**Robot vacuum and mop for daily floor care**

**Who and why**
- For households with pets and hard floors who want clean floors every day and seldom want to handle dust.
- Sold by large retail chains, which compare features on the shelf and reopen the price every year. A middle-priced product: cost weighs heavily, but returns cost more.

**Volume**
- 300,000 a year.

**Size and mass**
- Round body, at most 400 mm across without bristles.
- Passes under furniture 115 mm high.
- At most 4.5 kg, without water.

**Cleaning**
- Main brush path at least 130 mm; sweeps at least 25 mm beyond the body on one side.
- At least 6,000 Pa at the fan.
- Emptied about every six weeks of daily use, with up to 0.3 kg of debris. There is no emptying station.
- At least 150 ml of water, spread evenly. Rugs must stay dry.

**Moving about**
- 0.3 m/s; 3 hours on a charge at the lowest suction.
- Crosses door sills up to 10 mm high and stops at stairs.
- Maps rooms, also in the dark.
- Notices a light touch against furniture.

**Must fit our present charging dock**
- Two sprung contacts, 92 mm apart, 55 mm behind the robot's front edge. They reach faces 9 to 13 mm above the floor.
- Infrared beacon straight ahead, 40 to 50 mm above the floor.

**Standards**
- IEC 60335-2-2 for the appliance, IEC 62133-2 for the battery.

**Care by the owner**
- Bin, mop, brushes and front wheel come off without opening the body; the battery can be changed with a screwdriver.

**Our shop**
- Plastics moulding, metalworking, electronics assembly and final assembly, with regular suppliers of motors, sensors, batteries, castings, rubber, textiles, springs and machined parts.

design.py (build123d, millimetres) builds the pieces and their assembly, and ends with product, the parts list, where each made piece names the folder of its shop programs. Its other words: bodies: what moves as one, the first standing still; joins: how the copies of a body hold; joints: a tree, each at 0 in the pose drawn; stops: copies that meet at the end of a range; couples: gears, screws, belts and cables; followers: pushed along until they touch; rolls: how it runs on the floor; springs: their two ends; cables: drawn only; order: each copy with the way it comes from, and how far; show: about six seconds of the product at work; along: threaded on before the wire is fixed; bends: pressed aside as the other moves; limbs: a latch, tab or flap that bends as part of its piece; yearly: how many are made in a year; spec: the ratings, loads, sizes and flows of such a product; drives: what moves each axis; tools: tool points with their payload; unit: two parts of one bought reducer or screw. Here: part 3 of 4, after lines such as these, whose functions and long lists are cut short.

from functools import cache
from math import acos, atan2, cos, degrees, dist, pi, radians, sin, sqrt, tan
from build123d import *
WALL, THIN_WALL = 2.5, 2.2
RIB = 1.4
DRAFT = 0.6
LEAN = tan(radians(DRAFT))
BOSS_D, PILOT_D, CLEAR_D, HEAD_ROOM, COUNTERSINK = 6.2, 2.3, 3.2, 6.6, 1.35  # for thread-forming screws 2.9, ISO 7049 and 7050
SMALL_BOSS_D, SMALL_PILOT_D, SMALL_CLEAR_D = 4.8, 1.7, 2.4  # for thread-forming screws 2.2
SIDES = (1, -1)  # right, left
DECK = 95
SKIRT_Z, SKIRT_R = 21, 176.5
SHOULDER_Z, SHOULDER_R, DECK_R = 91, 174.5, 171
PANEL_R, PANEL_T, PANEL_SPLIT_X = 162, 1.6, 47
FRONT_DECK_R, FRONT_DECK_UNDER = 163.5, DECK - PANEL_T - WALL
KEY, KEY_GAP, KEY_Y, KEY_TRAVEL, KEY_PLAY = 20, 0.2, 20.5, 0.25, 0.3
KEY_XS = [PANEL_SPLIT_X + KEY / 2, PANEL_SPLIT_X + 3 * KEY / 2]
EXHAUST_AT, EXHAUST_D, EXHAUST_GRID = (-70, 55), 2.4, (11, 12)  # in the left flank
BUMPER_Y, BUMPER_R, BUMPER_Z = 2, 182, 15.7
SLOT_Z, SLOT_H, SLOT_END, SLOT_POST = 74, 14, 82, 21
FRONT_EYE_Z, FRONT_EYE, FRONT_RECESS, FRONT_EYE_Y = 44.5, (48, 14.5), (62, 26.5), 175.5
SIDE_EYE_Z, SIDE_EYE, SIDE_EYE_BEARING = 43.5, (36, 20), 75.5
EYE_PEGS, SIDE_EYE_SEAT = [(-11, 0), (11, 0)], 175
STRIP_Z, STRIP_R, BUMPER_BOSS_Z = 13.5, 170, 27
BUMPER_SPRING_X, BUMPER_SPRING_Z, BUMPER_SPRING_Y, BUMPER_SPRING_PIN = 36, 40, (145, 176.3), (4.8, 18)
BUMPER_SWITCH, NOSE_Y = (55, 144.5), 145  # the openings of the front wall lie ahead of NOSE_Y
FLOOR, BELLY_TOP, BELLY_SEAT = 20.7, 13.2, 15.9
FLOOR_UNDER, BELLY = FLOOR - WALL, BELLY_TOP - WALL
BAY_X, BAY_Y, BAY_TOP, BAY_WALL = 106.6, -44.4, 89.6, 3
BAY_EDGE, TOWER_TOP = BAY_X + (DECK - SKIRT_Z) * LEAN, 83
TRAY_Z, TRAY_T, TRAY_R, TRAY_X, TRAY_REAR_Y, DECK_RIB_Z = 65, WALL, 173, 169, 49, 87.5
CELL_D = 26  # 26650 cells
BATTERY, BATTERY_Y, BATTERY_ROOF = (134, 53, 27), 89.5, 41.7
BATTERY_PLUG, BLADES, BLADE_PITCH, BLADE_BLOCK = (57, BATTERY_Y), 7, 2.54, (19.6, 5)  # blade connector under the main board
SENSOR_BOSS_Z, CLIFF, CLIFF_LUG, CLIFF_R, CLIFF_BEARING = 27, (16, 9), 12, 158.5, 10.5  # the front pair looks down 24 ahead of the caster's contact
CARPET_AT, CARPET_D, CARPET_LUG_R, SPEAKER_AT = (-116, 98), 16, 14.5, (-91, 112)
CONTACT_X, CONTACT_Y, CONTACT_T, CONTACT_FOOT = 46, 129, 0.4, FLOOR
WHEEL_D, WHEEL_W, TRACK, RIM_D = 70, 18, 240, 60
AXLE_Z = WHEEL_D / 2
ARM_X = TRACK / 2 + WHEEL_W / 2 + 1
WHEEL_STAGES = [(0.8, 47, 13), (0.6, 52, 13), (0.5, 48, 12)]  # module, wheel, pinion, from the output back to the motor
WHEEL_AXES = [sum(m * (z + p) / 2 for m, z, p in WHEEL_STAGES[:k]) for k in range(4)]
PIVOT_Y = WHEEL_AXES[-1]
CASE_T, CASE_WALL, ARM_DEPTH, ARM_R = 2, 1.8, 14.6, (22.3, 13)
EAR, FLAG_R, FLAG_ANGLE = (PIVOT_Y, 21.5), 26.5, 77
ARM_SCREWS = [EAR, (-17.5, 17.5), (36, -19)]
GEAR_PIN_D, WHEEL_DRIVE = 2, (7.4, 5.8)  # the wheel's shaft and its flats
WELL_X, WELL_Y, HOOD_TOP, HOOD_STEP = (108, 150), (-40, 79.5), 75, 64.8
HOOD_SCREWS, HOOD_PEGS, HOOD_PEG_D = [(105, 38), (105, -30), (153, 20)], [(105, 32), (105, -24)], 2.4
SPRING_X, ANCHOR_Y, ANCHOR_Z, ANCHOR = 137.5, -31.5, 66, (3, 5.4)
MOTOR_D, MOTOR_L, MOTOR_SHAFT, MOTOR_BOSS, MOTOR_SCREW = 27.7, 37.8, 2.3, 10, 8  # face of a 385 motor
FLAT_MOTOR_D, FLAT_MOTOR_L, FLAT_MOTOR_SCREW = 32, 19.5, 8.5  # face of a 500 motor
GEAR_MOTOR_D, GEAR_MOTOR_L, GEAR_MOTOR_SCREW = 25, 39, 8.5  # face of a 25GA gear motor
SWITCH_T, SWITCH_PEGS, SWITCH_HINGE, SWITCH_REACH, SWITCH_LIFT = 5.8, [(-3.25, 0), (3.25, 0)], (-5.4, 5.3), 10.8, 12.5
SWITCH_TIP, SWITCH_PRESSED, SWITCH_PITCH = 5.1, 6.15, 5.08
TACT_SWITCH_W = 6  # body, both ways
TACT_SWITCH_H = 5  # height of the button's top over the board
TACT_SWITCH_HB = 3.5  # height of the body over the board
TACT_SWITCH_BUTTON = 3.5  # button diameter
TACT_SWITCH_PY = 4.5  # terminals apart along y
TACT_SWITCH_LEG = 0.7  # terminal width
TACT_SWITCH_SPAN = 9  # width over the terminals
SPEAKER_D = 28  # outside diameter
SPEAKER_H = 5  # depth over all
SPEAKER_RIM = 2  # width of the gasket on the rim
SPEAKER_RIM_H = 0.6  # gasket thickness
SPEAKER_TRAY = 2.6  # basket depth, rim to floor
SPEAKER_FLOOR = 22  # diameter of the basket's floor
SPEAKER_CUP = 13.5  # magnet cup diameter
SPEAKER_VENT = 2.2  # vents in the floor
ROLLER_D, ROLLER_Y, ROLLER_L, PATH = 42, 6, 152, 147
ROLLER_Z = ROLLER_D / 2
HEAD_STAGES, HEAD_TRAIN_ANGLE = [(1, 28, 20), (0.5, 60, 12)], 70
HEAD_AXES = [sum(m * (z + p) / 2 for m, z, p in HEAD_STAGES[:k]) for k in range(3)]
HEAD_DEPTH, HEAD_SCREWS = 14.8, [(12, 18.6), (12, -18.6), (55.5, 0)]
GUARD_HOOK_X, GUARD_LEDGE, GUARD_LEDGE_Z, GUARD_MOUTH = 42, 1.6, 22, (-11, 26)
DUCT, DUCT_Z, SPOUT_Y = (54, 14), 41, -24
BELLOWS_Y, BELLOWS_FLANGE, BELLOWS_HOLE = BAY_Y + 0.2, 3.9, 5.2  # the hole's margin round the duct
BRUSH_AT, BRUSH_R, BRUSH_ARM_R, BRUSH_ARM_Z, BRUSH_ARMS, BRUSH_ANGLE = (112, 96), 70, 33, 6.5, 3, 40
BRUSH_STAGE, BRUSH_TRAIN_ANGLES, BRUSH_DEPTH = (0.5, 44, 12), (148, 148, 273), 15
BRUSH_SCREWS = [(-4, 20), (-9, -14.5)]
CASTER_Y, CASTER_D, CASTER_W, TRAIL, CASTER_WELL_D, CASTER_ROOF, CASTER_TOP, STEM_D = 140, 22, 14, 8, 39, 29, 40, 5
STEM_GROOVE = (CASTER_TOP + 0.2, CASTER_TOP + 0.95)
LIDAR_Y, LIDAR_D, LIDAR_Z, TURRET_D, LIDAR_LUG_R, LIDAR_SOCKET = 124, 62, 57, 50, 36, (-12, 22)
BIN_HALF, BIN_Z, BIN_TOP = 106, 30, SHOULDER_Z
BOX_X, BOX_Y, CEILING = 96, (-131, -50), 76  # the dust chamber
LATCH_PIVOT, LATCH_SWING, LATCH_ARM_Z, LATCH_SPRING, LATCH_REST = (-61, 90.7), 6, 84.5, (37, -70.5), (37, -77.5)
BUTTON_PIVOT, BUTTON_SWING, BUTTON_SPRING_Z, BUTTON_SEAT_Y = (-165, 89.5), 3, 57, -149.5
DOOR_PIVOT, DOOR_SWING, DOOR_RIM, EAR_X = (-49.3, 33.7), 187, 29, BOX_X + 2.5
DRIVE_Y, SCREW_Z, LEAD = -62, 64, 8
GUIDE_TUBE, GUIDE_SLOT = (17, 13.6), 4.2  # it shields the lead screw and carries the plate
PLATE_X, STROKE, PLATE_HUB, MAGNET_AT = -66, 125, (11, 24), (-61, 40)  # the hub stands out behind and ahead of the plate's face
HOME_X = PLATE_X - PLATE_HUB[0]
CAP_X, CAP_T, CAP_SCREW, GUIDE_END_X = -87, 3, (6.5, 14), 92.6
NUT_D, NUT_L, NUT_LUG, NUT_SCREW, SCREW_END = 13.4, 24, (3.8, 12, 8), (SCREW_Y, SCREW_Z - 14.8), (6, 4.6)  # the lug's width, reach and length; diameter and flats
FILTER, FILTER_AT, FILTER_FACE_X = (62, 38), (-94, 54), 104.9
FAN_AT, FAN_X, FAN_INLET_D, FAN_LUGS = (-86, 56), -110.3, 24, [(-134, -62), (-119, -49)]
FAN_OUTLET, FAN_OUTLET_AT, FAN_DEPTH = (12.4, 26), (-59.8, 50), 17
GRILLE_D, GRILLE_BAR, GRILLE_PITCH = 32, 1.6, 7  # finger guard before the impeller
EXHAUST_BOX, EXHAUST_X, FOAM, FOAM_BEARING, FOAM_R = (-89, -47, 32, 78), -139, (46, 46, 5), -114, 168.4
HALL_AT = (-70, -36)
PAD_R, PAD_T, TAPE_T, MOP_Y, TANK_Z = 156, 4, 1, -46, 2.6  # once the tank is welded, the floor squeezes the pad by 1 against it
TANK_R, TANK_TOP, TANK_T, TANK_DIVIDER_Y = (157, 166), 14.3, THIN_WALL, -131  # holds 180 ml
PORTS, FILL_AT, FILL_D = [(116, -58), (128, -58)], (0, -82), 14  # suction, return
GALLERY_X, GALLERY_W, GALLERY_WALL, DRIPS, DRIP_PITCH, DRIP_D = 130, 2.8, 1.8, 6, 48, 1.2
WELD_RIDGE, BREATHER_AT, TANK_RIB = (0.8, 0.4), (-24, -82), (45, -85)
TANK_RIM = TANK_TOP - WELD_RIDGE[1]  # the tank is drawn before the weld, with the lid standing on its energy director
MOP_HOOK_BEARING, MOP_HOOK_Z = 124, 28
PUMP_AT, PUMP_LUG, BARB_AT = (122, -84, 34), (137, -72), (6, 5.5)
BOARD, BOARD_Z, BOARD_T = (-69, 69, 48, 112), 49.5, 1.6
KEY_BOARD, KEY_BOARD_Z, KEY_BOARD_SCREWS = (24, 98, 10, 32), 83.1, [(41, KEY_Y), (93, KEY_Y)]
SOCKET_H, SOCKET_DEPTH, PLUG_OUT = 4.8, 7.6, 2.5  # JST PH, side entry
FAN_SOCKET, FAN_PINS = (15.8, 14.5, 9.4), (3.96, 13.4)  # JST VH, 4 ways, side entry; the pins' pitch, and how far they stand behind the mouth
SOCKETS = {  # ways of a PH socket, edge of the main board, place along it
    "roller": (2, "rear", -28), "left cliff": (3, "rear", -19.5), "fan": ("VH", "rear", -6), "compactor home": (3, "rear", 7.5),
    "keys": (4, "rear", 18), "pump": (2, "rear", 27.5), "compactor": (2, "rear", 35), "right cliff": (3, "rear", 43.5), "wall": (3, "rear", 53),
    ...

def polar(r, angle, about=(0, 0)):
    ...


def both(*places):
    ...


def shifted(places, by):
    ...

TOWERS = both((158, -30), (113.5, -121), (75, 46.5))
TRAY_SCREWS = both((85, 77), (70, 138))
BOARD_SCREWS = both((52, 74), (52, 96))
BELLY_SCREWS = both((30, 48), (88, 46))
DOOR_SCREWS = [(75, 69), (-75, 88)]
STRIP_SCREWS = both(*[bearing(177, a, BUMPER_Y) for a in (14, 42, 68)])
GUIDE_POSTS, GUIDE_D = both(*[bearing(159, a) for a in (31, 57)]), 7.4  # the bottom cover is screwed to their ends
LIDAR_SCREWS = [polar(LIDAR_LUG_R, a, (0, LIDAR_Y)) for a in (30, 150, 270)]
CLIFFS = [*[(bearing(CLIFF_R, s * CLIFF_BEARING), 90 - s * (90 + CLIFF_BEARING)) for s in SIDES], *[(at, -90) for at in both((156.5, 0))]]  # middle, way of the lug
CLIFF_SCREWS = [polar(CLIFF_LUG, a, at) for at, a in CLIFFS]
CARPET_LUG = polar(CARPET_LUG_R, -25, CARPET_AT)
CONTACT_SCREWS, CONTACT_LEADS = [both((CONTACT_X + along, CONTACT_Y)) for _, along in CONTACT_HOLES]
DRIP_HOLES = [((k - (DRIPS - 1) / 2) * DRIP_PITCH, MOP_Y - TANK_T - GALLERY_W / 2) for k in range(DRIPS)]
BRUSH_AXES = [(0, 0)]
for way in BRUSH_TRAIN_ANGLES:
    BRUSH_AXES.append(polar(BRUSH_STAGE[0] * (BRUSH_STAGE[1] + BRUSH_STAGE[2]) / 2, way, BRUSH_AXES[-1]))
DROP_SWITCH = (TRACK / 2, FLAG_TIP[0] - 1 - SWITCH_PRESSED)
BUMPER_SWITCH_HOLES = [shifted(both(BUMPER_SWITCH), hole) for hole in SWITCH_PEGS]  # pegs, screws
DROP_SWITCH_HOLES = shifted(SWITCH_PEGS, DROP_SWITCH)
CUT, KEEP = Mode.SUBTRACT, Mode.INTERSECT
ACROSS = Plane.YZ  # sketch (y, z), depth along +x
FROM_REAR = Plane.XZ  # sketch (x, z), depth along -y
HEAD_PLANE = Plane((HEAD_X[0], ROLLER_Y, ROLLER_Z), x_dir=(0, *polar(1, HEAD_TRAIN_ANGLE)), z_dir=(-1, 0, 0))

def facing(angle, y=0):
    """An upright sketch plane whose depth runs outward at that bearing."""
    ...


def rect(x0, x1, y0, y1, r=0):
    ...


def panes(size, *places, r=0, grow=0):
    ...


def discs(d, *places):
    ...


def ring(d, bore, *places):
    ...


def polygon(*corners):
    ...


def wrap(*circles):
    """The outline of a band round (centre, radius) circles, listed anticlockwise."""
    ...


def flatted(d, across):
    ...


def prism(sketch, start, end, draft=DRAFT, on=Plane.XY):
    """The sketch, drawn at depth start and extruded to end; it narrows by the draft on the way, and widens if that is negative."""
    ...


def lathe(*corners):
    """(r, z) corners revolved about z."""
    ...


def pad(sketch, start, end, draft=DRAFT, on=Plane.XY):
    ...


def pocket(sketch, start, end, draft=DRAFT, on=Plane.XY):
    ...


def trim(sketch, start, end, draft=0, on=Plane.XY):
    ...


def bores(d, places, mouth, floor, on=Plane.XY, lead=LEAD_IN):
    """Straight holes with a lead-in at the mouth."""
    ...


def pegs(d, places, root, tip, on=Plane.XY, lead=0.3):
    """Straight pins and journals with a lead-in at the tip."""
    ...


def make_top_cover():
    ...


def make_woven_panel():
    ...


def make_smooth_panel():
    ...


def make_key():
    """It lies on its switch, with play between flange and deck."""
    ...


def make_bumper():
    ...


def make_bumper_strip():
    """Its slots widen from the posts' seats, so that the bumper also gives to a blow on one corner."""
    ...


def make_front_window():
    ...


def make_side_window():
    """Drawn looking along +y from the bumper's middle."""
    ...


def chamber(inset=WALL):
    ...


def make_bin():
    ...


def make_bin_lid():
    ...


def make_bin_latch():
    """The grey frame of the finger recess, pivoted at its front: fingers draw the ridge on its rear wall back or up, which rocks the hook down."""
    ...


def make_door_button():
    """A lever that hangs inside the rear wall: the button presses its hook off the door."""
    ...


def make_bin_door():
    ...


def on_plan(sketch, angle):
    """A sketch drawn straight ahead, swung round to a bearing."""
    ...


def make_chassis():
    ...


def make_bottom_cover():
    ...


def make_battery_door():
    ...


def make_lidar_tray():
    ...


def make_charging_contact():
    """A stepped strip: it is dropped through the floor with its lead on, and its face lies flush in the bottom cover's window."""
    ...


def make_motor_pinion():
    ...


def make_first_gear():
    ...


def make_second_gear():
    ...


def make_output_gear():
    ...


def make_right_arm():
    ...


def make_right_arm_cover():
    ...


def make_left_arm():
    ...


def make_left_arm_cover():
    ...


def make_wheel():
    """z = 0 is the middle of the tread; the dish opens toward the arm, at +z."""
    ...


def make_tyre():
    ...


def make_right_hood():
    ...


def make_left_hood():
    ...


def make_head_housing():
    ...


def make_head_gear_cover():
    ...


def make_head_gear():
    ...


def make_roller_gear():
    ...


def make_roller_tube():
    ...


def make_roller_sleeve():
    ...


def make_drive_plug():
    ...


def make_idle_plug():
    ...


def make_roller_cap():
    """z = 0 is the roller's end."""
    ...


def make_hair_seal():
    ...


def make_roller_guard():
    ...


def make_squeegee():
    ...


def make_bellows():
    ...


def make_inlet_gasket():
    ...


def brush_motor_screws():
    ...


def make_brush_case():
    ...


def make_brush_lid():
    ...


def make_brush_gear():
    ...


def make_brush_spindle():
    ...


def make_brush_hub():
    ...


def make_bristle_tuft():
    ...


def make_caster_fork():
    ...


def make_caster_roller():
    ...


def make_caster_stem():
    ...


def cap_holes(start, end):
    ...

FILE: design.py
def make_screw_cap():
    """It hangs on the bin's ceiling and holds the guide tube and the lead screw's end; z = 0 is its back."""
    top, end, half = CEILING - SCREW_Z, HOME_X - CAP_X, CAP_SCREW[1] + 3.6
    with BuildPart() as cap:
        pad(discs(GUIDE_TUBE[0]) + polygon((-6, -6), (6, -6), (half, top - WALL), (half, top), (-half, top), (-half, top - WALL)), 0, CAP_T, 0)
        pad(panes((7.2, WALL), *both((CAP_SCREW[1], top - WALL / 2))), CAP_T, CAP_SCREW[0] + 3.6, 0.5)
        pegs(GUIDE_TUBE[1] + 0.04, [(0, 0)], CAP_T, end)
        pad(rect(-NUT_LUG[0] / 2, NUT_LUG[0] / 2, 0.4 - GUIDE_TUBE[0] / 2, -6), CAP_T, end - 4, 0)  # key in the tube's slot
        pocket(ring(10.8, 8.2), end, CAP_T)
        bores(5.2, [(0, 0)], end, 1.8)
        add(cap_holes(top - WALL - 1, top + 1), mode=CUT)
    return cap.part


def guide_section():
    return ring(*GUIDE_TUBE) - rect(-GUIDE_SLOT / 2, GUIDE_SLOT / 2, -GUIDE_TUBE[0], 0)


def make_guide_tube():
    """It stands still round the lead screw, so that hair has nothing to wind on; its slot faces down."""
    with BuildPart() as tube:
        pad(guide_section(), CAP_X + CAP_T, GUIDE_END_X, 0)
    return tube.part


def make_inlet_flap():
    with BuildPart() as flap:
        pad(rect(-DUCT[0] / 2 - 3, DUCT[0] / 2 + 3, -DUCT[1] - 4, 6, 2), 0, 0.5, 0)
    return flap.part


def make_door_gasket():
    with BuildPart() as gasket:
        pad(chamber(0.3) - chamber(3.3), 0, 1.5, 0)
    return gasket.part


def make_filter_gasket():
    with BuildPart() as gasket:
        pad(panes(FILTER, r=2, grow=4) - panes((FILTER[0] - 5, FILTER[1] - 5), r=1), 0, 3, 0)
    return gasket.part


def make_fan_gasket():
    with BuildPart() as gasket:
        pad(ring(GRILLE_D + 10, GRILLE_D), 0, 2, 0)
    return gasket.part


def foam_plane():
    """Parallel to the flank, which squeezes the foam onto the duct's mouth."""
    lean = degrees(atan2(SKIRT_R - SHOULDER_R, SHOULDER_Z - SKIRT_Z))
    return Plane(facing(FOAM_BEARING).location * Pos(0, EXHAUST_AT[1], FOAM_R) * Rot(-lean, 0, 0))


def make_exhaust_duct():
    """It leads all the fan's air to the foam behind the left flank's holes."""
    y0, y1, z0, z1 = EXHAUST_BOX
    socket = lambda wall: panes(FAN_OUTLET, FAN_OUTLET_AT, r=1, grow=1.65 + wall)
    with BuildPart() as duct:
        pad(rect(*EXHAUST_BOX, 3), EXHAUST_X, -170, DRAFT, ACROSS)
        pad(socket(2), EXHAUST_X, FAN_X - FAN_DEPTH, DRAFT, ACROSS)
        pocket(rect(y0 + THIN_WALL, y1 - THIN_WALL, z0 + THIN_WALL, z1 - THIN_WALL, 1), EXHAUST_X - 2, -170, -DRAFT, ACROSS)
        pocket(socket(0), EXHAUST_X, FAN_X - FAN_DEPTH, -DRAFT, ACROSS)
        pocket(socket(0), EXHAUST_X, EXHAUST_X - 2, 0, ACROSS)
        pocket(panes((100, 100)), 0, 40, 0, foam_plane())
    return duct.part


def make_exhaust_foam():
    with BuildPart() as foam:
        pad(panes(FOAM[:2], r=2), 0, FOAM[2], 0)
    return foam.part


def make_battery_pad():
    with BuildPart() as cushion:
        pad(panes((88, 36), r=3), 0, 2, 0)
    return cushion.part


# Mop

def tank_body(inset=0):
    low = TANK_Z + inset
    return lathe((0, low), (TANK_R[0] - 0.5 * inset, low), (TANK_R[1] - 1.3 * inset, TANK_TOP), (0, TANK_TOP)) & prism(rect(-200, 200, -200, MOP_Y - inset), TANK_TOP, 0)


def gallery(grow=0):
    """The passage from the pump's return along the tank's front wall; the lid shuts it."""
    front, half, (x, y) = MOP_Y - TANK_T, GALLERY_W / 2 + grow, PORTS[1]
    return rect(-GALLERY_X - grow, GALLERY_X + grow, front - GALLERY_W - grow, front + grow / 2) + rect(x - half, x + half, y - half, front - 1)


def weld_line():
    """The middle of every wall's top."""
    half, r, y = WELD_RIDGE[0] / 2, TANK_R[1] - 0.65 * TANK_T, MOP_Y - TANK_T / 2
    room = lambda grow: discs(2 * (r + grow)) & rect(-200, 200, -200, y + grow)
    inside = panes((400, WELD_RIDGE[0]), (0, TANK_DIVIDER_Y - 0.8)) + gallery(GALLERY_WALL / 2 + half) + panes((2 * GALLERY_X + GALLERY_WALL + 2 * half, 2), (0, y - 1))
    return room(half) - (room(-half) - inside) - gallery(GALLERY_WALL / 2 - half)


def make_water_tank():
    floor = TANK_Z + TANK_T
    with BuildPart() as tank:  # also the pad's carrier
        add(tank_body())
        add(tank_body(TANK_T), mode=CUT)
        add(prism(rect(-200, 200, TANK_DIVIDER_Y - 1.6, TANK_DIVIDER_Y), floor - 1, TANK_TOP) & tank_body(TANK_T / 2))
        pad(panes((RIB, 40), *both(TANK_RIB)), floor - 1, TANK_TOP)  # they carry the lid
        pad(gallery(GALLERY_WALL), TANK_TOP, floor - 1, -DRAFT)
        pocket(gallery(), TANK_TOP, floor)
        pocket(discs(DRIP_D, *DRIP_HOLES), TANK_Z, floor, 0)  # surface tension holds each until the gallery is full, so all drip alike
        pocket(discs(4.6, *DRIP_HOLES), TANK_Z, TANK_Z + 0.9, 20)  # keeps the cloth from wicking at the holes
        trim(panes((400, 400)), 0, TANK_RIM)
    return tank.part


def make_tank_lid():
    top, r = TANK_TOP + TANK_T, TANK_R[1]
    with BuildPart() as lid:
        pad(discs(2 * r) & rect(-200, 200, -200, MOP_Y), TANK_TOP, top, 0)
        pad(panes((20, RIB), *both((80, MOP_Y - TANK_T - GALLERY_W - GALLERY_WALL - 0.8), (60, TANK_DIVIDER_Y + 0.8))) + panes((RIB, 20), *both((TANK_RIB[0] + RIB + 0.1, TANK_RIB[1]))), TANK_TOP, TANK_RIM - 1.4, 0)  # locating tongues
        pad(weld_line(), TANK_TOP, TANK_RIM, 35)  # energy director, which melts into the walls' tops
        pad(ring(7, 4, *both((100, -70), (40, -145), (136, -75))), top, FLOOR_UNDER, 0)  # feet against the chassis
        pegs(4, PORTS, top, FLOOR + 1.5)
        pad(discs(4.2, PORTS[0]), TANK_TOP, TANK_Z + TANK_T + 1.2)  # dip tube
        pocket(discs(2, *PORTS, BREATHER_AT), 0, FLOOR + 2, 0)
        bores(FILL_D, [FILL_AT], top, TANK_TOP)
        for s in SIDES:
            pad(on_plan(rect(-4, 4, r - 1.7, r - 0.1), s * MOP_HOOK_BEARING), top, MOP_HOOK_Z + 3)
            barb = polygon((r - 0.6, MOP_HOOK_Z - 0.8), (r + 0.8, MOP_HOOK_Z + 0.6), (r + 0.8, MOP_HOOK_Z + 0.9), (r - 0.3, MOP_HOOK_Z + 3), (r - 0.6, MOP_HOOK_Z + 3))  # ramped both ways: the tank is pulled off
            add(prism(barb, -4, 4, 0, ACROSS).rotate(Axis.Z, -s * MOP_HOOK_BEARING))
    return lid.part


def make_fill_plug():
    """z = 0 is the top of the tank's lid."""
    r = FILL_D / 2
    with BuildPart() as plug:
        add(lathe((0, 1.5), (r + 2.5, 1.5), (r + 2.5, 0), (r + 0.25, 0), (r + 0.25, -3), (r - 0.6, -4), (r - 2, -4), (r - 2.1, 0), (0, 0)))
        pad(rect(0, r + 9, -3, 3, 2), 0.3, 1.5, 0)
    return plug.part


def make_port_seal():
    """z = 0 is the chassis's floor: a socket for the tank below, a nipple for the tube above."""
    with BuildPart() as seal:
        add(lathe((2.3, -WALL - 1), (3.8, -WALL - 1), (4.5, -WALL - 0.3), (4.1, -WALL), (4.1, 0), (5.3, 0), (5.3, 1.5), (1.75, 3.5), (1.75, 7), (1.4, 7.5), (0.7, 7.5), (0.7, 2.2), (1.75, 1.7), (1.75, -WALL - 0.2)))
    return seal.part


def make_mop_pad():
    """Drawn at its free thickness; the tank and the tapes' hooks sink into its pile."""
    with BuildPart() as cloth:
        with BuildSketch() as outline:
            add(discs(2 * PAD_R) & rect(-200, 200, -200, MOP_Y + 1))
            fillet(outline.vertices().group_by(Axis.Y)[-1], 10)
        extrude(amount=PAD_T)
    return cloth.part


# Boards

def make_main_board():
    fan_pins = [(SOCKETS["fan"][2] + (k - 1.5) * FAN_PINS[0], BOARD[2] + 1 + FAN_PINS[1]) for k in range(4)]
    with BuildPart() as board:
        pad(rect(*BOARD, 2) - discs(SMALL_CLEAR_D, *BOARD_SCREWS) - discs(1.7, *fan_pins), 0, BOARD_T, 0)
    return board.part


def make_key_board():
    with BuildPart() as board:
        pad(rect(*KEY_BOARD, 2) - discs(SMALL_CLEAR_D, *KEY_BOARD_SCREWS), 0, BOARD_T, 0)
    return board.part


# Bought parts

def screw(d, length, head_d, head_h, point=0.0):
    with BuildPart() as bolt:
        tip = [(0, -length), (0.1 * d, -length), (d / 2, point - length)] if point else [(0, -length), (0.38 * d, -length), (d / 2, 0.12 * d - length)]
        add(lathe(*tip, (d / 2, 0), (head_d / 2, 0), (head_d / 2, 0.5 * head_h), (0.33 * head_d, head_h), (0, head_h)))
        pocket(panes((0.5 * head_d, 0.22 * d)) + panes((0.22 * d, 0.5 * head_d)), head_h, 0.45 * head_h, 0)
    return bolt.part


def make_tapping_screw(d, length):
    return screw(d, length, 1.9 * d, 0.83 * d, 0.8 * d)


def make_machine_screw(d, length):
    return screw(d, length, *{2.5: (5, 2.1), 3: (5.6, 2.4)}[d])


def make_countersunk_screw(d, length):
    """z = 0 is the top of its head."""
    with BuildPart() as bolt:
        add(lathe((0, -length), (0.1 * d, -length), (d / 2, 0.8 * d - length), (d / 2, -0.45 * d), (0.95 * d, 0), (0, 0)))
        pocket(panes((0.9 * d, 0.22 * d)) + panes((0.22 * d, 0.9 * d)), 0, -0.35 * d, 0)
    return bolt.part


def make_dowel(d, length, edge=0.2):
    with BuildPart() as pin:
        Cylinder(d / 2, length, align=(Align.CENTER, Align.CENTER, Align.MIN))
        chamfer(pin.edges().filter_by(GeomType.CIRCLE), edge)
    return pin.part


def make_door_pin():
    """Its three ridges are drawn squeezed into their hole."""
    with BuildPart() as pin:
        add(lathe((0, -10), (1.15, -10), (1.5, -9.1), (1.5, 0), (2.6, 0), (2.1, 1), (1.1, 1.6), (0, 1.8)))
    return pin.part


def make_sleeve(d, bore, length):
    """Bearing rings, bushes, washers, and coil springs at their fitted length."""
    with BuildPart() as part:
        pad(ring(d, bore), 0, length, 0)
    return part.part


def make_o_ring(bore, cord):
    with BuildPart() as seal:
        Torus((bore + cord) / 2, cord / 2)
    return seal.part


def make_grip_ring():
    """Round wire 0.6; it closes into the stem's groove to pass the bore."""
    with BuildPart() as clip:
        Torus(2.55, 0.3)
        pocket(rect(0, 5, -0.9, 0.9), -1, 1, 0)
    return clip.part


def motor_can(d, length, boss, shaft, pitch, thread):
    """Adds a can whose face lies on z = 0 and whose shaft points to +z."""
    add(lathe((0, 2), (boss / 2, 2), (boss / 2, 0), (d / 2 - 0.9, 0), (d / 2, -0.9), (d / 2, 5 - length), (d / 2 - 0.5, 5 - length), (d / 2 - 0.5, -length), (0, -length)))
    pocket(discs(shaft + 0.04), 2, -3, 0)
    pocket(discs(thread, *both((pitch, 0))), 0, -4, 0)


def make_roller_motor():
    with BuildPart() as motor:
        motor_can(MOTOR_D, MOTOR_L, MOTOR_BOSS, MOTOR_SHAFT, MOTOR_SCREW, 2.5)
        pad(discs(MOTOR_BOSS), -MOTOR_L, -MOTOR_L - 2.5, 0)
        pad(panes((0.4, 2.8), *both((9, 0))), -MOTOR_L, -MOTOR_L - 5, 0)
    return motor.part


def make_wheel_motor():
    with BuildPart() as motor:
        motor_can(MOTOR_D, MOTOR_L, MOTOR_BOSS, MOTOR_SHAFT, MOTOR_SCREW, 2.5)
        pad(discs(MOTOR_BOSS) + panes((0.6, 2.8), *both((9, 0))), -MOTOR_L, -MOTOR_L - 2.5, 0)
        pad(discs(MOTOR_D - 2), -MOTOR_L - 2.5, -MOTOR_L - 3.7, 0)  # encoder board
        pad(discs(13) + panes((4, 2), (0, 8.5)) + panes((12, 4), (0, -9.3)), -MOTOR_L - 3.7, -MOTOR_L - 7.2, 0)  # magnet disc, Hall sensor, socket
    return motor.part


def make_brush_motor():
    with BuildPart() as motor:
        motor_can(FLAT_MOTOR_D, FLAT_MOTOR_L, 8, MOTOR_SHAFT, FLAT_MOTOR_SCREW, 2.5)
        pad(discs(8) + panes((0.4, 2.4), *both((11, 0))), -FLAT_MOTOR_L, -FLAT_MOTOR_L - 2, 0)
    return motor.part


def make_motor_shaft(length):
    with BuildPart() as shaft:
        pegs(MOTOR_SHAFT, [(0, 0)], -2.9, length, lead=0.2)
    return shaft.part


def make_compactor_motor():
    with BuildPart() as motor:
        motor_can(GEAR_MOTOR_D, GEAR_MOTOR_L, 7, 4, GEAR_MOTOR_SCREW, 3)
        pocket(ring(GEAR_MOTOR_D + 1, GEAR_MOTOR_D - 0.8), -20, -21, 0)  # gearbox to can
        pad(panes((6, 2), (0, -8)), -GEAR_MOTOR_L, -GEAR_MOTOR_L - 2.4, 0)  # two-pin socket
    return motor.part


def make_compactor_shaft():
    with BuildPart() as shaft:
        pegs(4, [(0, 0)], -2.9, 8.6)
        pocket(rect(-3, 3, -3, -1.5), 2.3, 10, 0)
    return shaft.part


def make_lead_screw():
    start, end = CAP_X + 2.5, BOX_X - 3.5
    with BuildPart() as spindle:  # along z from the bin's middle; Tr8 x 8, whose maker machines its ends and the nut's lug to order
        add(lathe((0, start), (2.2, start), (2.5, start + 0.3), (2.5, HOME_X + 0.5), (4, HOME_X + 0.5), (4, end - 7.5), (0, end - 7.5)))
        pad(flatted(*SCREW_END), end - 7.5, end, 0)
        pocket(discs(3), end, end - 8, 0)
    return spindle.part


def make_lead_nut():
    wide, reach, long = NUT_LUG
    with BuildPart() as nut:
        pad(discs(NUT_D), 0, NUT_L, 0)
        pad(rect(-wide / 2, wide / 2, -reach, 0), 0, long, 0)
        pocket(discs(8.05), 0, NUT_L, 0)
    return nut.part


def make_switch_case():
    with BuildPart() as case:
        pad(rect(-6.4, 6.4, -1.5, 5) - discs(2, *SWITCH_PEGS), 0, SWITCH_T, 0)
        pad(panes((0.5, 3.5), (0, -3.25), *both((SWITCH_PITCH, -3.25))), 2.3, 3.5, 0)
        pocket(discs(1.3, SWITCH_HINGE), 1.2, 4.6, 0)
    return case.part


def make_switch_lever():
    with BuildPart() as lever:
        pad((discs(1.2) + rect(0, SWITCH_REACH, -0.15, 0.15)).rotate(Axis.Z, SWITCH_LIFT).moved(Pos(*SWITCH_HINGE)), 1.3, 4.5, 0)
    return lever.part


def make_tact_switch_body():
    side = TACT_SWITCH_W / 2
    leg = [(side - 0.3, 1), (side - 0.3, 1.3), (side + 0.7, 1.3), (side + 0.7, 0.3), (TACT_SWITCH_SPAN / 2, 0.3), (TACT_SWITCH_SPAN / 2, 0), (side + 0.4, 0), (side + 0.4, 1)]
    with BuildPart() as body:
        with Locations((0, 0, (TACT_SWITCH_HB - 0.4) / 2)):
            Box(TACT_SWITCH_W, TACT_SWITCH_W, TACT_SWITCH_HB - 0.4)
        with Locations((0, 0, TACT_SWITCH_HB - 0.2)):
            Box(TACT_SWITCH_W - 0.3, TACT_SWITCH_W - 0.3, 0.4)  # the steel cover
        with Locations(*[(s * 0.38 * TACT_SWITCH_W, t * 0.38 * TACT_SWITCH_W, TACT_SWITCH_HB + 0.1) for s in (-1, 1) for t in (-1, 1)]):
            Cylinder(0.07 * TACT_SWITCH_W, 0.2)  # the pegs that rivet it on
        with Locations((0, 0, TACT_SWITCH_HB)):
            Cylinder(TACT_SWITCH_BUTTON / 2 + 0.1, 2.6, mode=Mode.SUBTRACT)
        for y in (-TACT_SWITCH_PY / 2, TACT_SWITCH_PY / 2):
            with BuildSketch(Plane.XZ.offset(y)):
                with BuildLine():
                    Polyline(*leg, close=True)
                make_face()
                mirror(about=Plane.YZ)
            extrude(amount=TACT_SWITCH_LEG / 2, both=True)
    return body.part


def make_tact_switch_button():
    with BuildPart() as button:
        with Locations((0, 0, TACT_SWITCH_HB - 0.8)):
            Cylinder(TACT_SWITCH_BUTTON / 2, TACT_SWITCH_H - TACT_SWITCH_HB + 0.8, align=(Align.CENTER, Align.CENTER, Align.MIN))
        chamfer(button.faces().sort_by(Axis.Z)[-1].edges(), 0.15)
    return button.part


def make_socket(ways):
    """With its plug; the mouth lies on y = 0 and faces -y."""
    with BuildPart() as socket:
        pad(rect(-ways - 0.95, ways + 0.95, 0, SOCKET_DEPTH), 0, SOCKET_H, 0)
        pad(rect(-ways - 0.6, ways + 0.6, -PLUG_OUT, 0), 0.4, SOCKET_H - 0.3, 0)
        pocket(panes((2 * ways - 1.6, 3), (0, 1.5)), SOCKET_H - 0.5, SOCKET_H, 0)
    return socket.part


def make_fan_plug():
    """With its header; the mouth lies on y = 0 and faces -y."""
    wide, deep, high = FAN_SOCKET
    with BuildPart() as socket:
        pad(rect(-wide / 2, wide / 2, deep - 4, deep), 0, high - 1.2, 0)
        pad(rect(0.1 - wide / 2, wide / 2 - 0.1, -PLUG_OUT, deep - 4), 0, high - 1.5, 0)
        pad(panes((5, 9), (0, deep - 7.5)), high - 1.5, high, 0)  # latch
    return socket.part


def blades(long):
    return panes((0.6, long), *[((k - (BLADES - 1) / 2) * BLADE_PITCH, 0) for k in range(BLADES)])


def make_battery_connector():
    """z = 0 is the main board's underside; the pack is pushed up onto its blades."""
    pack = BELLY_TOP + BATTERY[2] - 1 - BOARD_Z
    with BuildPart() as connector:
        pad(panes(BLADE_BLOCK), 0, pack + 0.5, 0)
        pad(blades(3), pack + 0.5, pack - 4, 0)
    return connector.part


def make_battery():
    length, _, high = BATTERY
    with BuildPart() as pack:
        pad(discs(CELL_D + 1, *both((CELL_D / 2, high / 2))) + rect(-CELL_D / 2, CELL_D / 2, 1, high - 1), -length / 2, length / 2, 0, ACROSS)
        pocket(blades(4.4).moved(Pos(BATTERY_PLUG[0], 0)), high - 1, high - 5.5, 0)  # receptacle between the rows of cells
    return pack.part


def make_fan_housing():
    """z = 0 is its inlet face, and the motor lies at -z; x and y are the robot's y and z from the impeller's axis."""
    middle, lugs = (3, -0.5), shifted([(y, -x) for x, y in FAN_LUGS], (-FAN_AT[0], FAN_X))
    outlet = shifted([FAN_OUTLET_AT], (-FAN_AT[0], -FAN_AT[1]))[0]
    outline = lambda inset: discs(62 - 2 * inset, middle) + panes((FAN_OUTLET[0] + 18, FAN_OUTLET[1]), (outlet[0] - 9, outlet[1]), grow=1.6 - inset)
    with BuildPart() as fan:
        pad(outline(0), 0, -FAN_DEPTH, 0)
        pad(panes(FAN_OUTLET, outlet, r=1, grow=1.6), -FAN_DEPTH, -FAN_DEPTH - 3, 0)  # outlet
        pad(discs(30), -FAN_DEPTH, -27.5, 0)
        floor = Plane((0, SENSOR_BOSS_Z - FAN_AT[1], 0), x_dir=(1, 0, 0), z_dir=(0, 1, 0))
        pad(wrap((lugs[0], 3.4), ((10, 11), 5)) + wrap((lugs[1], 3.4), ((10, 8), 5)), 0, 2, 0, floor)
        pocket(discs(CLEAR_D, *lugs), 0, 2, 0, floor)
        pocket(outline(1.6), -1.6, -15.4, 0)
        pocket(discs(FAN_INLET_D), 0, -2, 0)
        pocket(panes(FAN_OUTLET, outlet, r=1), -15, -FAN_DEPTH - 3, 0)
        pocket(discs(3.1), -15, -25, 0)
    return fan.part


def make_fan_impeller():
    with BuildPart() as impeller:
        pad(discs(48), -14.6, -13.4, 0)
        pad(discs(7), -13.4, -8, 12)
        pad(discs(3), -14.6, -24.9, 0)
        with BuildSketch() as blades:
            with PolarLocations(0, 11):
                Polygon(polar(10, 0), polar(17, 19), polar(23.8, 42), polar(23.8, 45.5), polar(16.6, 23), polar(9.6, 6), align=None)
        pad(blades.sketch, -13.4, -3.4, 0)
        pad(ring(48, FAN_INLET_D), -3.4, -2.4, 0)
    return impeller.part


def make_lidar_base():
    lugs, motor = shifted(LIDAR_SCREWS, (0, -LIDAR_Y)), (-43, 10)
    with BuildPart() as base:
        pad(discs(LIDAR_D) + wrap(((0, 0), 15), (motor, 12)), 0, TRAY_Z - LIDAR_Z - 0.3, 0)
        pad(discs(22, motor), 0, -11, 0)  # belt motor
        pad(panes((6, 10), LIDAR_SOCKET), 0, -6, 0)  # socket
        pad(Sketch() + [wrap((at, 3.4), ((at[0] * 0.8, at[1] * 0.8), 5)) for at in lugs], 0, 2, 0)
        pocket(discs(BOSS_D + 0.6, *lugs), 2, 10, 0)
        pocket(discs(CLEAR_D, *lugs), 0, 2, 0)
        pocket(discs(30.1), 2, 10, 0)
    return base.part


def make_lidar_turret():
    beam, r = SLOT_Z + 1 - LIDAR_Z, TURRET_D / 2
    with BuildPart() as turret:
        add(lathe((0, 2.05), (15, 2.05), (15, 8.2), (r, 8.2), (r, 27), (r - 2, 29), (0, 29)))
        pocket(discs(6, (-9, beam)) + discs(10, (8, beam)), r + 1, r - 6, 0, facing(0))  # laser and lens
    return turret.part


def make_cliff_sensor():
    with BuildPart() as sensor:
        pad(panes(CLIFF, r=2), BELLY + 1.5, SENSOR_BOSS_Z + 2, 0)
        pad(wrap(((CLIFF_LUG, 0), 3.2), ((6, 0), 4)) - discs(CLEAR_D, (CLIFF_LUG, 0)), SENSOR_BOSS_Z, SENSOR_BOSS_Z + 2, 0)
        pocket(panes((5.5, 6), *both((3.6, 0)), r=1), BELLY + 1.5, BELLY + 2.5, 0)
    return sensor.part


def make_infrared_eye():
    """Its board faces the window at z = 0."""
    with BuildPart() as eye:
        pad(panes((28, 12), r=1) - discs(2, *EYE_PEGS), 0, -1.6, 0)
        pad(panes((16, 8), r=1), -1.6, -4.5, 0)
        pocket(discs(4.5, *both((4, 0))), 0, -2.5, 0)
        pocket(panes((6, 3)), -4.5, -3, 0)  # socket
    return eye.part


def make_hall_sensor():
    with BuildPart() as sensor:
        pad(rect(-5, 5, -4.6, 3.4, 1) - discs(CLEAR_D), 0, 2, 0)
        pad(rect(-5, 5, -4.6, -3), 2, MAGNET_AT[1] - SENSOR_BOSS_Z + 3, 0)
    return sensor.part


def make_carpet_sensor():
    lug = shifted([CARPET_LUG], (-CARPET_AT[0], -CARPET_AT[1]))[0]
    with BuildPart() as sensor:
        pegs(CARPET_D, [(0, 0)], SENSOR_BOSS_Z + 2, BELLY + 1)
        pad(wrap((lug, 3.2), ((0, 0), 6)) - discs(CLEAR_D, lug), SENSOR_BOSS_Z, SENSOR_BOSS_Z + 2, 0)
    return sensor.part


def make_speaker_basket():
    a, b, g = SPEAKER_D / 2 - SPEAKER_RIM - 0.8, SPEAKER_FLOOR / 2, -SPEAKER_RIM_H
    with BuildPart() as basket:
        with BuildSketch(Plane.XZ):  # 0.5 mm sheet, pressed to a tray with a flat rim
            with BuildLine():
                Polyline((0, -SPEAKER_TRAY), (b, -SPEAKER_TRAY), (a, g), (SPEAKER_D / 2, g), (SPEAKER_D / 2, g - 0.5), (a + 0.5, g - 0.5), (b + 0.4, -SPEAKER_TRAY - 0.5), (0, -SPEAKER_TRAY - 0.5), close=True)
            make_face()
        revolve(axis=Axis.Z)
        with PolarLocations((SPEAKER_CUP + SPEAKER_FLOOR) / 4, 6):
            Cylinder(SPEAKER_VENT / 2, 100, mode=Mode.SUBTRACT)
        with Locations((0, 0, -SPEAKER_H)):
            Cylinder(SPEAKER_CUP / 2, SPEAKER_H - SPEAKER_TRAY, align=(Align.CENTER, Align.CENTER, Align.MIN))  # the magnet in its cup
        fillet(basket.edges().group_by(Axis.Z)[0], 0.5)
    return basket.part


def make_speaker_cone():
    a, g, c = SPEAKER_D / 2 - SPEAKER_RIM, -SPEAKER_RIM_H, SPEAKER_CUP * 0.36
    roll, low = 0.07 * SPEAKER_D, -SPEAKER_TRAY + 0.6
    with BuildPart() as cone:
        with BuildSketch(Plane.XZ):  # rim, roll, cone and dome: one curve drawn twice, 0.25 mm apart
            with BuildLine():
                for up in (0, 0.25):
                    Line((a - 0.02, g + up), (a - 0.8, g + up))
                    ThreePointArc((a - 0.8, g + up), (a - 0.8 - roll / 2, g + up + 0.1 * roll), (a - 0.8 - roll, g + up))
                    Line((a - 0.8 - roll, g + up), (c, low + up))
                    ThreePointArc((c, low + up), (c / 2, low + up + 0.19 * c), (0, low + up + 0.25 * c))
                Line((a - 0.02, g), (a - 0.02, g + 0.25))
                Line((0, low + 0.25 * c), (0, low + 0.25 * c + 0.25))
            make_face()
        revolve(axis=Axis.Z)
    return cone.part


def make_speaker_gasket():
    with BuildPart() as gasket:
        Cylinder(SPEAKER_D / 2, SPEAKER_RIM_H, align=(Align.CENTER, Align.CENTER, Align.MAX))
        Cylinder(SPEAKER_D / 2 - SPEAKER_RIM, SPEAKER_RIM_H, align=(Align.CENTER, Align.CENTER, Align.MAX), mode=Mode.SUBTRACT)
    return gasket.part


def make_speaker_terminals():
    wide = (SPEAKER_FLOOR - SPEAKER_CUP) / 2 - 0.6
    with BuildPart() as terminals:
        with Locations((0, -(SPEAKER_FLOOR + SPEAKER_CUP) / 4, -SPEAKER_TRAY - 0.5)):
            Box(SPEAKER_CUP * 0.38, wide, 0.6, align=(Align.CENTER, Align.CENTER, Align.MAX))
        with Locations((-SPEAKER_CUP * 0.1, -(SPEAKER_FLOOR + SPEAKER_CUP) / 4, -SPEAKER_TRAY - 1.1), (SPEAKER_CUP * 0.1, -(SPEAKER_FLOOR + SPEAKER_CUP) / 4, -SPEAKER_TRAY - 1.1)):
            Cylinder(min(wide, SPEAKER_CUP * 0.2) * 0.4, 0.2, align=(Align.CENTER, Align.CENTER, Align.MAX))  # solder
    return terminals.part


def make_pump():
    """Its barbs point to +y from the head's face."""
    lug, foot = (PUMP_LUG[0] - PUMP_AT[0], PUMP_LUG[1] - PUMP_AT[1]), SENSOR_BOSS_Z - PUMP_AT[2]
    with BuildPart() as pump:
        pad(panes((18, 18), r=3), 0, 11, 0, FROM_REAR)
        pad(discs(15.5) & panes((12, 16)), 11, 27, 0, FROM_REAR)
        pegs(3.5, both(BARB_AT), 0, -5, FROM_REAR)
        pocket(discs(1.6, *both(BARB_AT)), -5, 4, 0, FROM_REAR)
        pocket(panes((2 * BARB_AT[0] + 2, 3), (0, BARB_AT[1])), 3, 6, 0, FROM_REAR)  # pumping chamber
        pad(wrap((lug, 3), ((6, -3), 3)) - discs(CLEAR_D, lug), foot, foot + 2, 0)
    return pump.part


def make_water_tube():
    """From a barb of the pump down to a port seal; its origin is the port's place on the floor."""
    barb, high, r = PUMP_AT[1] + 0.5 - PORTS[0][1], PUMP_AT[2] + BARB_AT[1] - FLOOR, 10
    with BuildPart() as tube:
        with BuildLine(ACROSS):
            FilletPolyline((0, 3.6), (0, high), (barb, high), radius=r)
        sweep(ring(5, 3).moved(Pos(0, 0, 3.6)))
    return tube.part


def make_filter():
    out = BOX_X - FILTER_FACE_X
    with BuildPart() as cartridge:
        pad(panes(FILTER, r=3, grow=2), 0, out, 0)
        chamfer(cartridge.edges().group_by(Axis.Z)[0], 1.3)  # rides up on the bay's gasket
        pad(panes(FILTER, r=3, grow=0.3), 0, 8, 0)
        pocket(panes(FILTER, r=3.5, grow=-2.5), out, out + 4.5, 0)  # plenum, so that the fan draws on all pleats
        pocket(panes((1.6, FILTER[1] - 6), *[(3 * k, 0) for k in range(-9, 10)]), out, 8, 0)
    return cartridge.part


def make_hook_tape():
    with BuildPart() as tape:
        pad(panes((90, 25), r=2), 0, TAPE_T, 0)
    return tape.part


# Places

FLIP = Rot(180, 0, 0)


def down(places, z):
    return [Pos(x, y, z) for x, y in places]


def up(places, z):
    return [Pos(x, y, z) * FLIP for x, y in places]


def on_arm(side, x=0, y=0, z=0, turn=0):
    return Plane((side * ARM_X, 0, AXLE_Z), x_dir=(0, 1, 0), z_dir=(side, 0, 0)).location * Pos(x, side * y, z) * Rot(0, 0, turn)


def on_head(x=0, y=0, z=0, turn=0):
    return HEAD_PLANE.location * Pos(x, y, z) * Rot(0, 0, turn)


def on_brush(at=(0, 0), z=0, turn=0):
    return Pos(*BRUSH_AT, FLOOR) * Pos(*at, z) * Rot(0, 0, turn)


def along_x(x, y, z, way=1):
    return Plane((x, y, z), x_dir=(0, 1, 0), z_dir=(way, 0, 0)).location


def on_roller(x, way=1):
    return Plane((x, ROLLER_Y, ROLLER_Z), x_dir=HEAD_PLANE.x_dir, z_dir=(way, 0, 0)).location


def spanning(ends):
    return Plane(ends[0], z_dir=Vector(ends[1]) - Vector(ends[0])).location


def meshing(stages, ways, first=0):
    """The angle of each gear of a train at which its teeth stand in the gaps of the one before."""
    turns = [first]
    for (_, wheel, pinion), way in zip(stages, ways):
        turns.append(way + 180 + 180 / pinion - (turns[-1] - way) * wheel / pinion)
    return turns


def wheel_spring(side):
    ear, anchor = Vector(side * SPRING_X, EAR[0], AXLE_Z + EAR[1]), Vector(side * SPRING_X, ANCHOR_Y, ANCHOR_Z)
    way = (anchor - ear).normalized()
    return tuple(ear + way * 2.88), tuple(anchor - way * 3.22)


def bumper_spring(side):
    return [(side * BUMPER_SPRING_X, y, BUMPER_SPRING_Z) for y in (BUMPER_SPRING_Y[0] + 0.05, BUMPER_SPRING_Y[1])]


def socket_place(name):
    _, edge, at = SOCKETS[name]
    x, y, turn = {"rear": (at, BOARD[2] + 1, 0), "right": (BOARD[1] - 1, at, 90), "front": (at, BOARD[3] - 1, 180), "left": (BOARD[0] + 1, at, 270)}[edge]
    return Pos(x, y, BOARD_Z + BOARD_T) * Rot(0, 0, turn)


def sockets(ways):
    return [socket_place(name) for name in SOCKETS if SOCKETS[name][0] == ways]


def copies(places, piece):
    return [place * piece for place in places]


WHEEL_TURNS = meshing(WHEEL_STAGES, [0] * 3)
HEAD_TURNS = meshing(HEAD_STAGES, [0] * 2)
BRUSH_TURNS = meshing([BRUSH_STAGE] * 3, BRUSH_TRAIN_ANGLES, BRUSH_ANGLE)

LATCH_SPRING_ENDS = [(*LATCH_SPRING, DECK - WALL), (*LATCH_SPRING, LATCH_ARM_Z + THIN_WALL)]
BUTTON_SPRING_ENDS = [(0, BUTTON_SEAT_Y, BUTTON_SPRING_Z), (0, BUTTON_PIVOT[0] + 1.1, BUTTON_SPRING_Z)]
SWITCHES = down(both(DROP_SWITCH), HOOD_STEP - 2 - SWITCH_T) + down(both(BUMPER_SWITCH), FLOOR)
KEY_PLACES = down([(x, KEY_Y) for x in KEY_XS], KEY_BOARD_Z + BOARD_T)
KEY_SOCKET = Pos(KEY_BOARD[0] + 1, KEY_Y, KEY_BOARD_Z + BOARD_T) * Rot(0, 0, 270)
FRONT_WINDOW = facing(0).location * Pos(0, FRONT_EYE_Z, FRONT_EYE_Y)
SIDE_EYE_PLACE = facing(SIDE_EYE_BEARING, BUMPER_Y).location * Pos(0, SIDE_EYE_Z, SIDE_EYE_SEAT)
FLAP_Z = DUCT_Z + DUCT[1] / 2 + 3
FLAP_AT = (0, BOX_Y[1] - WALL - (FLAP_Z - BIN_Z) * LEAN, FLAP_Z)
BAY_FACE = lambda z: BAY_X + (z - FLOOR + 1) * LEAN
BRUSH_MOTOR = on_brush(BRUSH_AXES[3], BRUSH_DEPTH + CASE_T, BRUSH_TRAIN_ANGLES[2] + 90) * FLIP
BRUSH_HUB = Pos(*BRUSH_AT) * Rot(0, 0, BRUSH_ANGLE)
TUFTS = [Rot(0, 0, 360 * k / BRUSH_ARMS) * Pos(BRUSH_ARM_R, 0, BRUSH_ARM_Z) for k in range(BRUSH_ARMS)]
SPEAKER = Pos(*SPEAKER_AT, FLOOR) * Rot(0, 180, 0)
LEFT_FAN = along_x(FAN_X, *FAN_AT)



def make_wheel_spring():
    return make_sleeve(8, 6, dist(*wheel_spring(1)))


def make_bumper_spring():
    return make_sleeve(6, 5.2, dist(*bumper_spring(1)))


def make_latch_spring():
    return make_sleeve(5, 4.2, dist(*LATCH_SPRING_ENDS))


def make_button_spring():
    return make_sleeve(6, 5, dist(*BUTTON_SPRING_ENDS))


if __name__ == "__main__":
    screw_9, small_screw, motor_screw = make_tapping_screw(2.9, 9.5), make_tapping_screw(2.2, 6.5), make_machine_screw(2.5, 5)
    assembly = Compound(children=[
        Location() * make_chassis(),  # Chassis-1
        Location() * make_top_cover(),  # Top cover-1
        Pos(0, 0, DECK - PANEL_T) * make_woven_panel(),  # Woven panel-1
        Pos(0, 0, DECK - PANEL_T) * make_smooth_panel(),  # Smooth panel-1
        *copies(down([(x, KEY_Y) for x in KEY_XS], FRONT_DECK_UNDER), make_key()),  # Key
        Pos(0, 0, KEY_BOARD_Z) * make_key_board(),  # Key board-1
        *copies(KEY_PLACES, make_tact_switch_body()),  # Key switch
        *copies(KEY_PLACES, make_tact_switch_button()),  # Key switch plunger
        *copies(up(KEY_BOARD_SCREWS, KEY_BOARD_Z), small_screw),  # Key board screw
        *copies(up(TOWERS, TOWER_TOP - WALL), screw_9),  # Cover screw
        Location() * make_bottom_cover(),  # Bottom cover-1
        Location() * make_battery_door(),  # Battery door-1
        *copies(up(BELLY_SCREWS + DOOR_SCREWS, BELLY_SEAT - WALL), screw_9),  # Belly screw
        *copies(up(GUIDE_POSTS, BELLY + 0.2), make_countersunk_screw(2.9, 13)),  # Post screw
        Pos(0, BATTERY_Y, BELLY_TOP) * make_battery(),  # Battery-1
        Pos(0, BATTERY_Y, BATTERY_ROOF - 2) * make_battery_pad(),  # Battery pad-1
        *copies([Pos(s * CONTACT_X, CONTACT_Y) * Rot(0, 0, -90 * s) for s in SIDES], make_charging_contact()),  # Charging contact
        *copies(down(CONTACT_SCREWS, CONTACT_FOOT + CONTACT_T), make_tapping_screw(2.2, 5)),  # Contact screw
        Pos(0, 0, BOARD_Z) * make_main_board(),  # Main board-1
        *copies(down(BOARD_SCREWS, BOARD_Z + BOARD_T), small_screw),  # Board screw
        *copies(sockets(2), make_socket(2)),  # Two way plug
        *copies(sockets(3), make_socket(3)),  # Three way plug
        *copies(sockets(4) + [KEY_SOCKET], make_socket(4)),  # Four way plug
        *copies(sockets(7), make_socket(7)),  # Seven way plug
        socket_place("fan") * make_fan_plug(),  # Fan plug-1
        Pos(*BATTERY_PLUG, BOARD_Z) * make_battery_connector(),  # Battery connector-1
        Location() * make_lidar_tray(),  # Lidar tray-1
        *copies(down(TRAY_SCREWS, TRAY_Z + TRAY_T), screw_9),  # Tray screw
        Pos(0, LIDAR_Y, LIDAR_Z) * make_lidar_base(),  # Lidar base-1
        Pos(0, LIDAR_Y, LIDAR_Z) * make_lidar_turret(),  # Lidar turret-1
        *copies(up(LIDAR_SCREWS, LIDAR_Z), screw_9),  # Lidar screw
        *copies([Pos(*at) * Rot(0, 0, turn) for at, turn in CLIFFS], make_cliff_sensor()),  # Cliff sensor
        Pos(*HALL_AT, SENSOR_BOSS_Z) * make_hall_sensor(),  # Hall sensor-1
        Pos(*CARPET_AT) * make_carpet_sensor(),  # Carpet sensor-1
        SPEAKER * make_speaker_basket(),  # Speaker basket-1
        SPEAKER * make_speaker_cone(),  # Speaker cone-1
        SPEAKER * make_speaker_gasket(),  # Speaker gasket-1
        SPEAKER * make_speaker_terminals(),  # Speaker terminals-1
        Pos(*PUMP_AT) * make_pump(),  # Pump-1
        LEFT_FAN * make_fan_housing(),  # Fan housing-1
        LEFT_FAN * make_fan_impeller(),  # Fan impeller-1
        LEFT_FAN * make_fan_gasket(),  # Fan gasket-1
        along_x(-BAY_FACE(FILTER_AT[1]), *FILTER_AT) * Rot(-DRAFT, 0, 0) * make_filter_gasket(),  # Filter gasket-1
        Location() * make_exhaust_duct(),  # Exhaust duct-1
        foam_plane().location * make_exhaust_foam(),  # Exhaust foam-1
        *copies(down(CLIFF_SCREWS + [HALL_AT, PUMP_LUG, CARPET_LUG] + FAN_LUGS, SENSOR_BOSS_Z + 2), screw_9),  # Unit screw
        *copies(SWITCHES, make_switch_case()),  # Microswitch
        *copies(SWITCHES, make_switch_lever()),  # Microswitch lever
        *copies(up(both(DROP_SWITCH_HOLES[1]), HOOD_STEP - 2 - SWITCH_T) + down(BUMPER_SWITCH_HOLES[1], FLOOR + SWITCH_T), make_tapping_screw(2, 10)),  # Switch screw
        Location() * make_bumper(),  # Bumper-1
        Location() * make_bumper_strip(),  # Bumper strip-1
        *copies(up(STRIP_SCREWS, STRIP_Z + 0.2), make_countersunk_screw(2.9, 9.5)),  # Strip screw
        FRONT_WINDOW * make_front_window(),  # Front window-1
        Pos(0, BUMPER_Y) * Rot(0, 0, -SIDE_EYE_BEARING) * make_side_window(),  # Side window-1
        *copies([FRONT_WINDOW * Pos(0, 0, -1.4), SIDE_EYE_PLACE], make_infrared_eye()),  # Infrared eye
        *copies([spanning(bumper_spring(s)) for s in SIDES], make_bumper_spring()),  # Bumper spring
        on_arm(1) * make_right_arm(),  # Right arm-1
        on_arm(-1) * make_left_arm(),  # Left arm-1
        on_arm(1) * make_right_arm_cover(),  # Right arm cover-1
        on_arm(-1) * make_left_arm_cover(),  # Left arm cover-1
        *copies([on_arm(s, *at, ARM_DEPTH - 0.2) for s in SIDES for at in ARM_SCREWS] + [on_head(*at, HEAD_DEPTH + CASE_T) for at in HEAD_SCREWS], small_screw),  # Gear case screw
        *copies([on_arm(s, PIVOT_Y, turn=90) for s in SIDES], make_wheel_motor()),  # Wheel motor
        *copies([on_arm(s, PIVOT_Y) for s in SIDES], make_motor_shaft(12)),  # Wheel motor shaft
        *copies([on_arm(s, PIVOT_Y, k * MOTOR_SCREW, CASE_T) for s in SIDES for k in SIDES] + [on_head(HEAD_AXES[2], k * MOTOR_SCREW, THIN_WALL) for k in SIDES] + [on_brush(at, BRUSH_DEPTH) * FLIP for at in brush_motor_screws()], motor_screw),  # Motor screw
        *copies([on_arm(s, PIVOT_Y, 0, 2.5, WHEEL_TURNS[3]) for s in SIDES] + [on_head(HEAD_AXES[2], 0, 2.6, HEAD_TURNS[2]), on_brush(BRUSH_AXES[3], BRUSH_DEPTH - 0.3, BRUSH_TURNS[3]) * FLIP], make_motor_pinion()),  # Motor pinion
        *copies([on_arm(s, WHEEL_AXES[2], turn=WHEEL_TURNS[2]) for s in SIDES], make_first_gear()),  # First gear
        *copies([on_arm(s, WHEEL_AXES[1], turn=WHEEL_TURNS[1]) for s in SIDES], make_second_gear()),  # Second gear
        *copies([on_arm(s) for s in SIDES], make_output_gear()),  # Output gear
        *copies([on_arm(s, x, 0, 0.2) for s in SIDES for x in WHEEL_AXES[1:3]] + [on_head(HEAD_AXES[1], 0, -0.1)] + [on_brush(at) for at in BRUSH_AXES[1:3]], make_dowel(GEAR_PIN_D, 16)),  # Gear pin
        *copies([on_arm(s, z=-3) for s in SIDES], make_sleeve(19, 13.05, 5)),  # Gear bearing outer
        *copies([on_arm(s, z=-3) for s in SIDES], make_sleeve(13, 10, 5)),  # Gear bearing inner
        *copies([on_arm(s, z=-9.5) for s in SIDES], make_sleeve(16, 10.65, 5)),  # Wheel bearing outer
        *copies([on_arm(s, z=-9.5) for s in SIDES], make_sleeve(10.6, 8, 5)),  # Wheel bearing inner
        *copies([on_arm(s, z=-1 - WHEEL_W / 2) for s in SIDES], make_wheel()),  # Wheel
        *copies([on_arm(s, z=-1 - WHEEL_W / 2) for s in SIDES], make_tyre()),  # Tyre
        *copies([on_arm(s, z=-16.5) * FLIP for s in SIDES], screw_9),  # Hub screw
        *copies([spanning(wheel_spring(s)) for s in SIDES], make_wheel_spring()),  # Wheel spring
        Location() * make_right_hood(),  # Right hood-1
        Location() * make_left_hood(),  # Left hood-1
        *copies(down(both(*HOOD_SCREWS), AXLE_Z + WALL), screw_9),  # Hood screw
        Pos(0, CASTER_Y) * make_caster_fork(),  # Caster fork-1
        Pos(0, CASTER_Y) * make_caster_stem(),  # Caster stem-1
        Pos(0, CASTER_Y, STEM_GROOVE[1] - 0.3) * make_grip_ring(),  # Caster clip-1
        along_x(0, CASTER_Y - TRAIL, CASTER_D / 2) * make_caster_roller(),  # Caster roller-1
        along_x(-10, CASTER_Y - TRAIL, CASTER_D / 2) * make_dowel(3, 20, 0.3),  # Caster pin-1
        Location() * make_head_housing(),  # Head housing-1
        on_head() * make_head_gear_cover(),  # Head gear cover-1
        on_head(HEAD_AXES[2], turn=90) * make_roller_motor(),  # Roller motor-1
        on_head(HEAD_AXES[2]) * make_motor_shaft(12),  # Roller motor shaft-1
        on_head(HEAD_AXES[1], turn=HEAD_TURNS[1]) * make_head_gear(),  # Head gear-1
        on_head() * make_roller_gear(),  # Roller gear-1
        *copies([on_head(z=1), on_roller(ROLLER_L / 2 + 2)], make_sleeve(13, 8.25, 5)),  # Roller bearing outer
        *copies([on_head(z=1), on_roller(ROLLER_L / 2 + 2)], make_sleeve(8.2, 6, 5)),  # Roller bearing inner
        along_x(0, ROLLER_Y, ROLLER_Z) * make_roller_tube(),  # Roller tube-1
        along_x(0, ROLLER_Y, ROLLER_Z) * make_roller_sleeve(),  # Roller sleeve-1
        on_roller(-ROLLER_L / 2, -1) * make_drive_plug(),  # Drive plug-1
        on_roller(ROLLER_L / 2) * make_idle_plug(),  # Idle plug-1
        *copies([on_roller(s * ROLLER_L / 2, s) for s in SIDES], make_hair_seal()),  # Hair seal
        on_roller(ROLLER_L / 2) * make_roller_cap(),  # Roller cap-1
        Location() * make_roller_guard(),  # Roller guard-1
        facing(0).location * Pos(0, 0, GUARD_MOUTH[0]) * make_squeegee(),  # Squeegee-1
        facing(0).location * Pos(0, DUCT_Z, BELLOWS_Y) * make_bellows(),  # Bellows-1
        FROM_REAR.location * Pos(0, DUCT_Z, BELLOWS_FLANGE - BELLOWS_Y) * make_inlet_gasket(),  # Inlet gasket-1
        on_brush() * make_brush_case(),  # Brush case-1
        on_brush() * make_brush_lid(),  # Brush lid-1
        *copies([on_brush(at, BRUSH_DEPTH + 1) for at in BRUSH_SCREWS], make_tapping_screw(2.9, 22)),  # Brush case screw
        on_brush(z=-4.2) * make_sleeve(10, 6, 6),  # Brush bush-1
        BRUSH_MOTOR * make_brush_motor(),  # Brush motor-1
        BRUSH_MOTOR * make_motor_shaft(6.6),  # Brush motor shaft-1
        *copies([on_brush(BRUSH_AXES[1], 2, BRUSH_TURNS[1]), on_brush(BRUSH_AXES[2], 6.2, BRUSH_TURNS[2])], make_brush_gear()),  # Brush gear
        on_brush(turn=BRUSH_ANGLE) * make_brush_spindle(),  # Brush spindle-1
        BRUSH_HUB * make_brush_hub(),  # Brush hub-1
        Pos(*BRUSH_AT, BRUSH_ARM_Z) * FLIP * make_tapping_screw(2.2, 9.5),  # Brush screw-1
        *copies([BRUSH_HUB * place for place in TUFTS], make_bristle_tuft()),  # Bristle tuft
        Location() * make_bin(),  # Bin-1
        Location() * make_bin_lid(),  # Bin lid-1
        Location() * make_bin_latch(),  # Bin latch-1
        spanning(LATCH_SPRING_ENDS) * make_latch_spring(),  # Latch spring-1
        Location() * make_door_button(),  # Door button-1
        spanning(BUTTON_SPRING_ENDS) * make_button_spring(),  # Button spring-1
        Location() * make_bin_door(),  # Bin door-1
        Pos(0, 0, DOOR_RIM) * make_door_gasket(),  # Door gasket-1
        *copies([along_x(s * (EAR_X + 0.2), *DOOR_PIVOT, s) for s in SIDES], make_door_pin()),  # Door pin
        Pos(*FLAP_AT) * Rot(90 + DRAFT, 0, 0) * make_inlet_flap(),  # Inlet flap-1
        along_x(-BOX_X, *FILTER_AT) * make_filter(),  # Filter-1
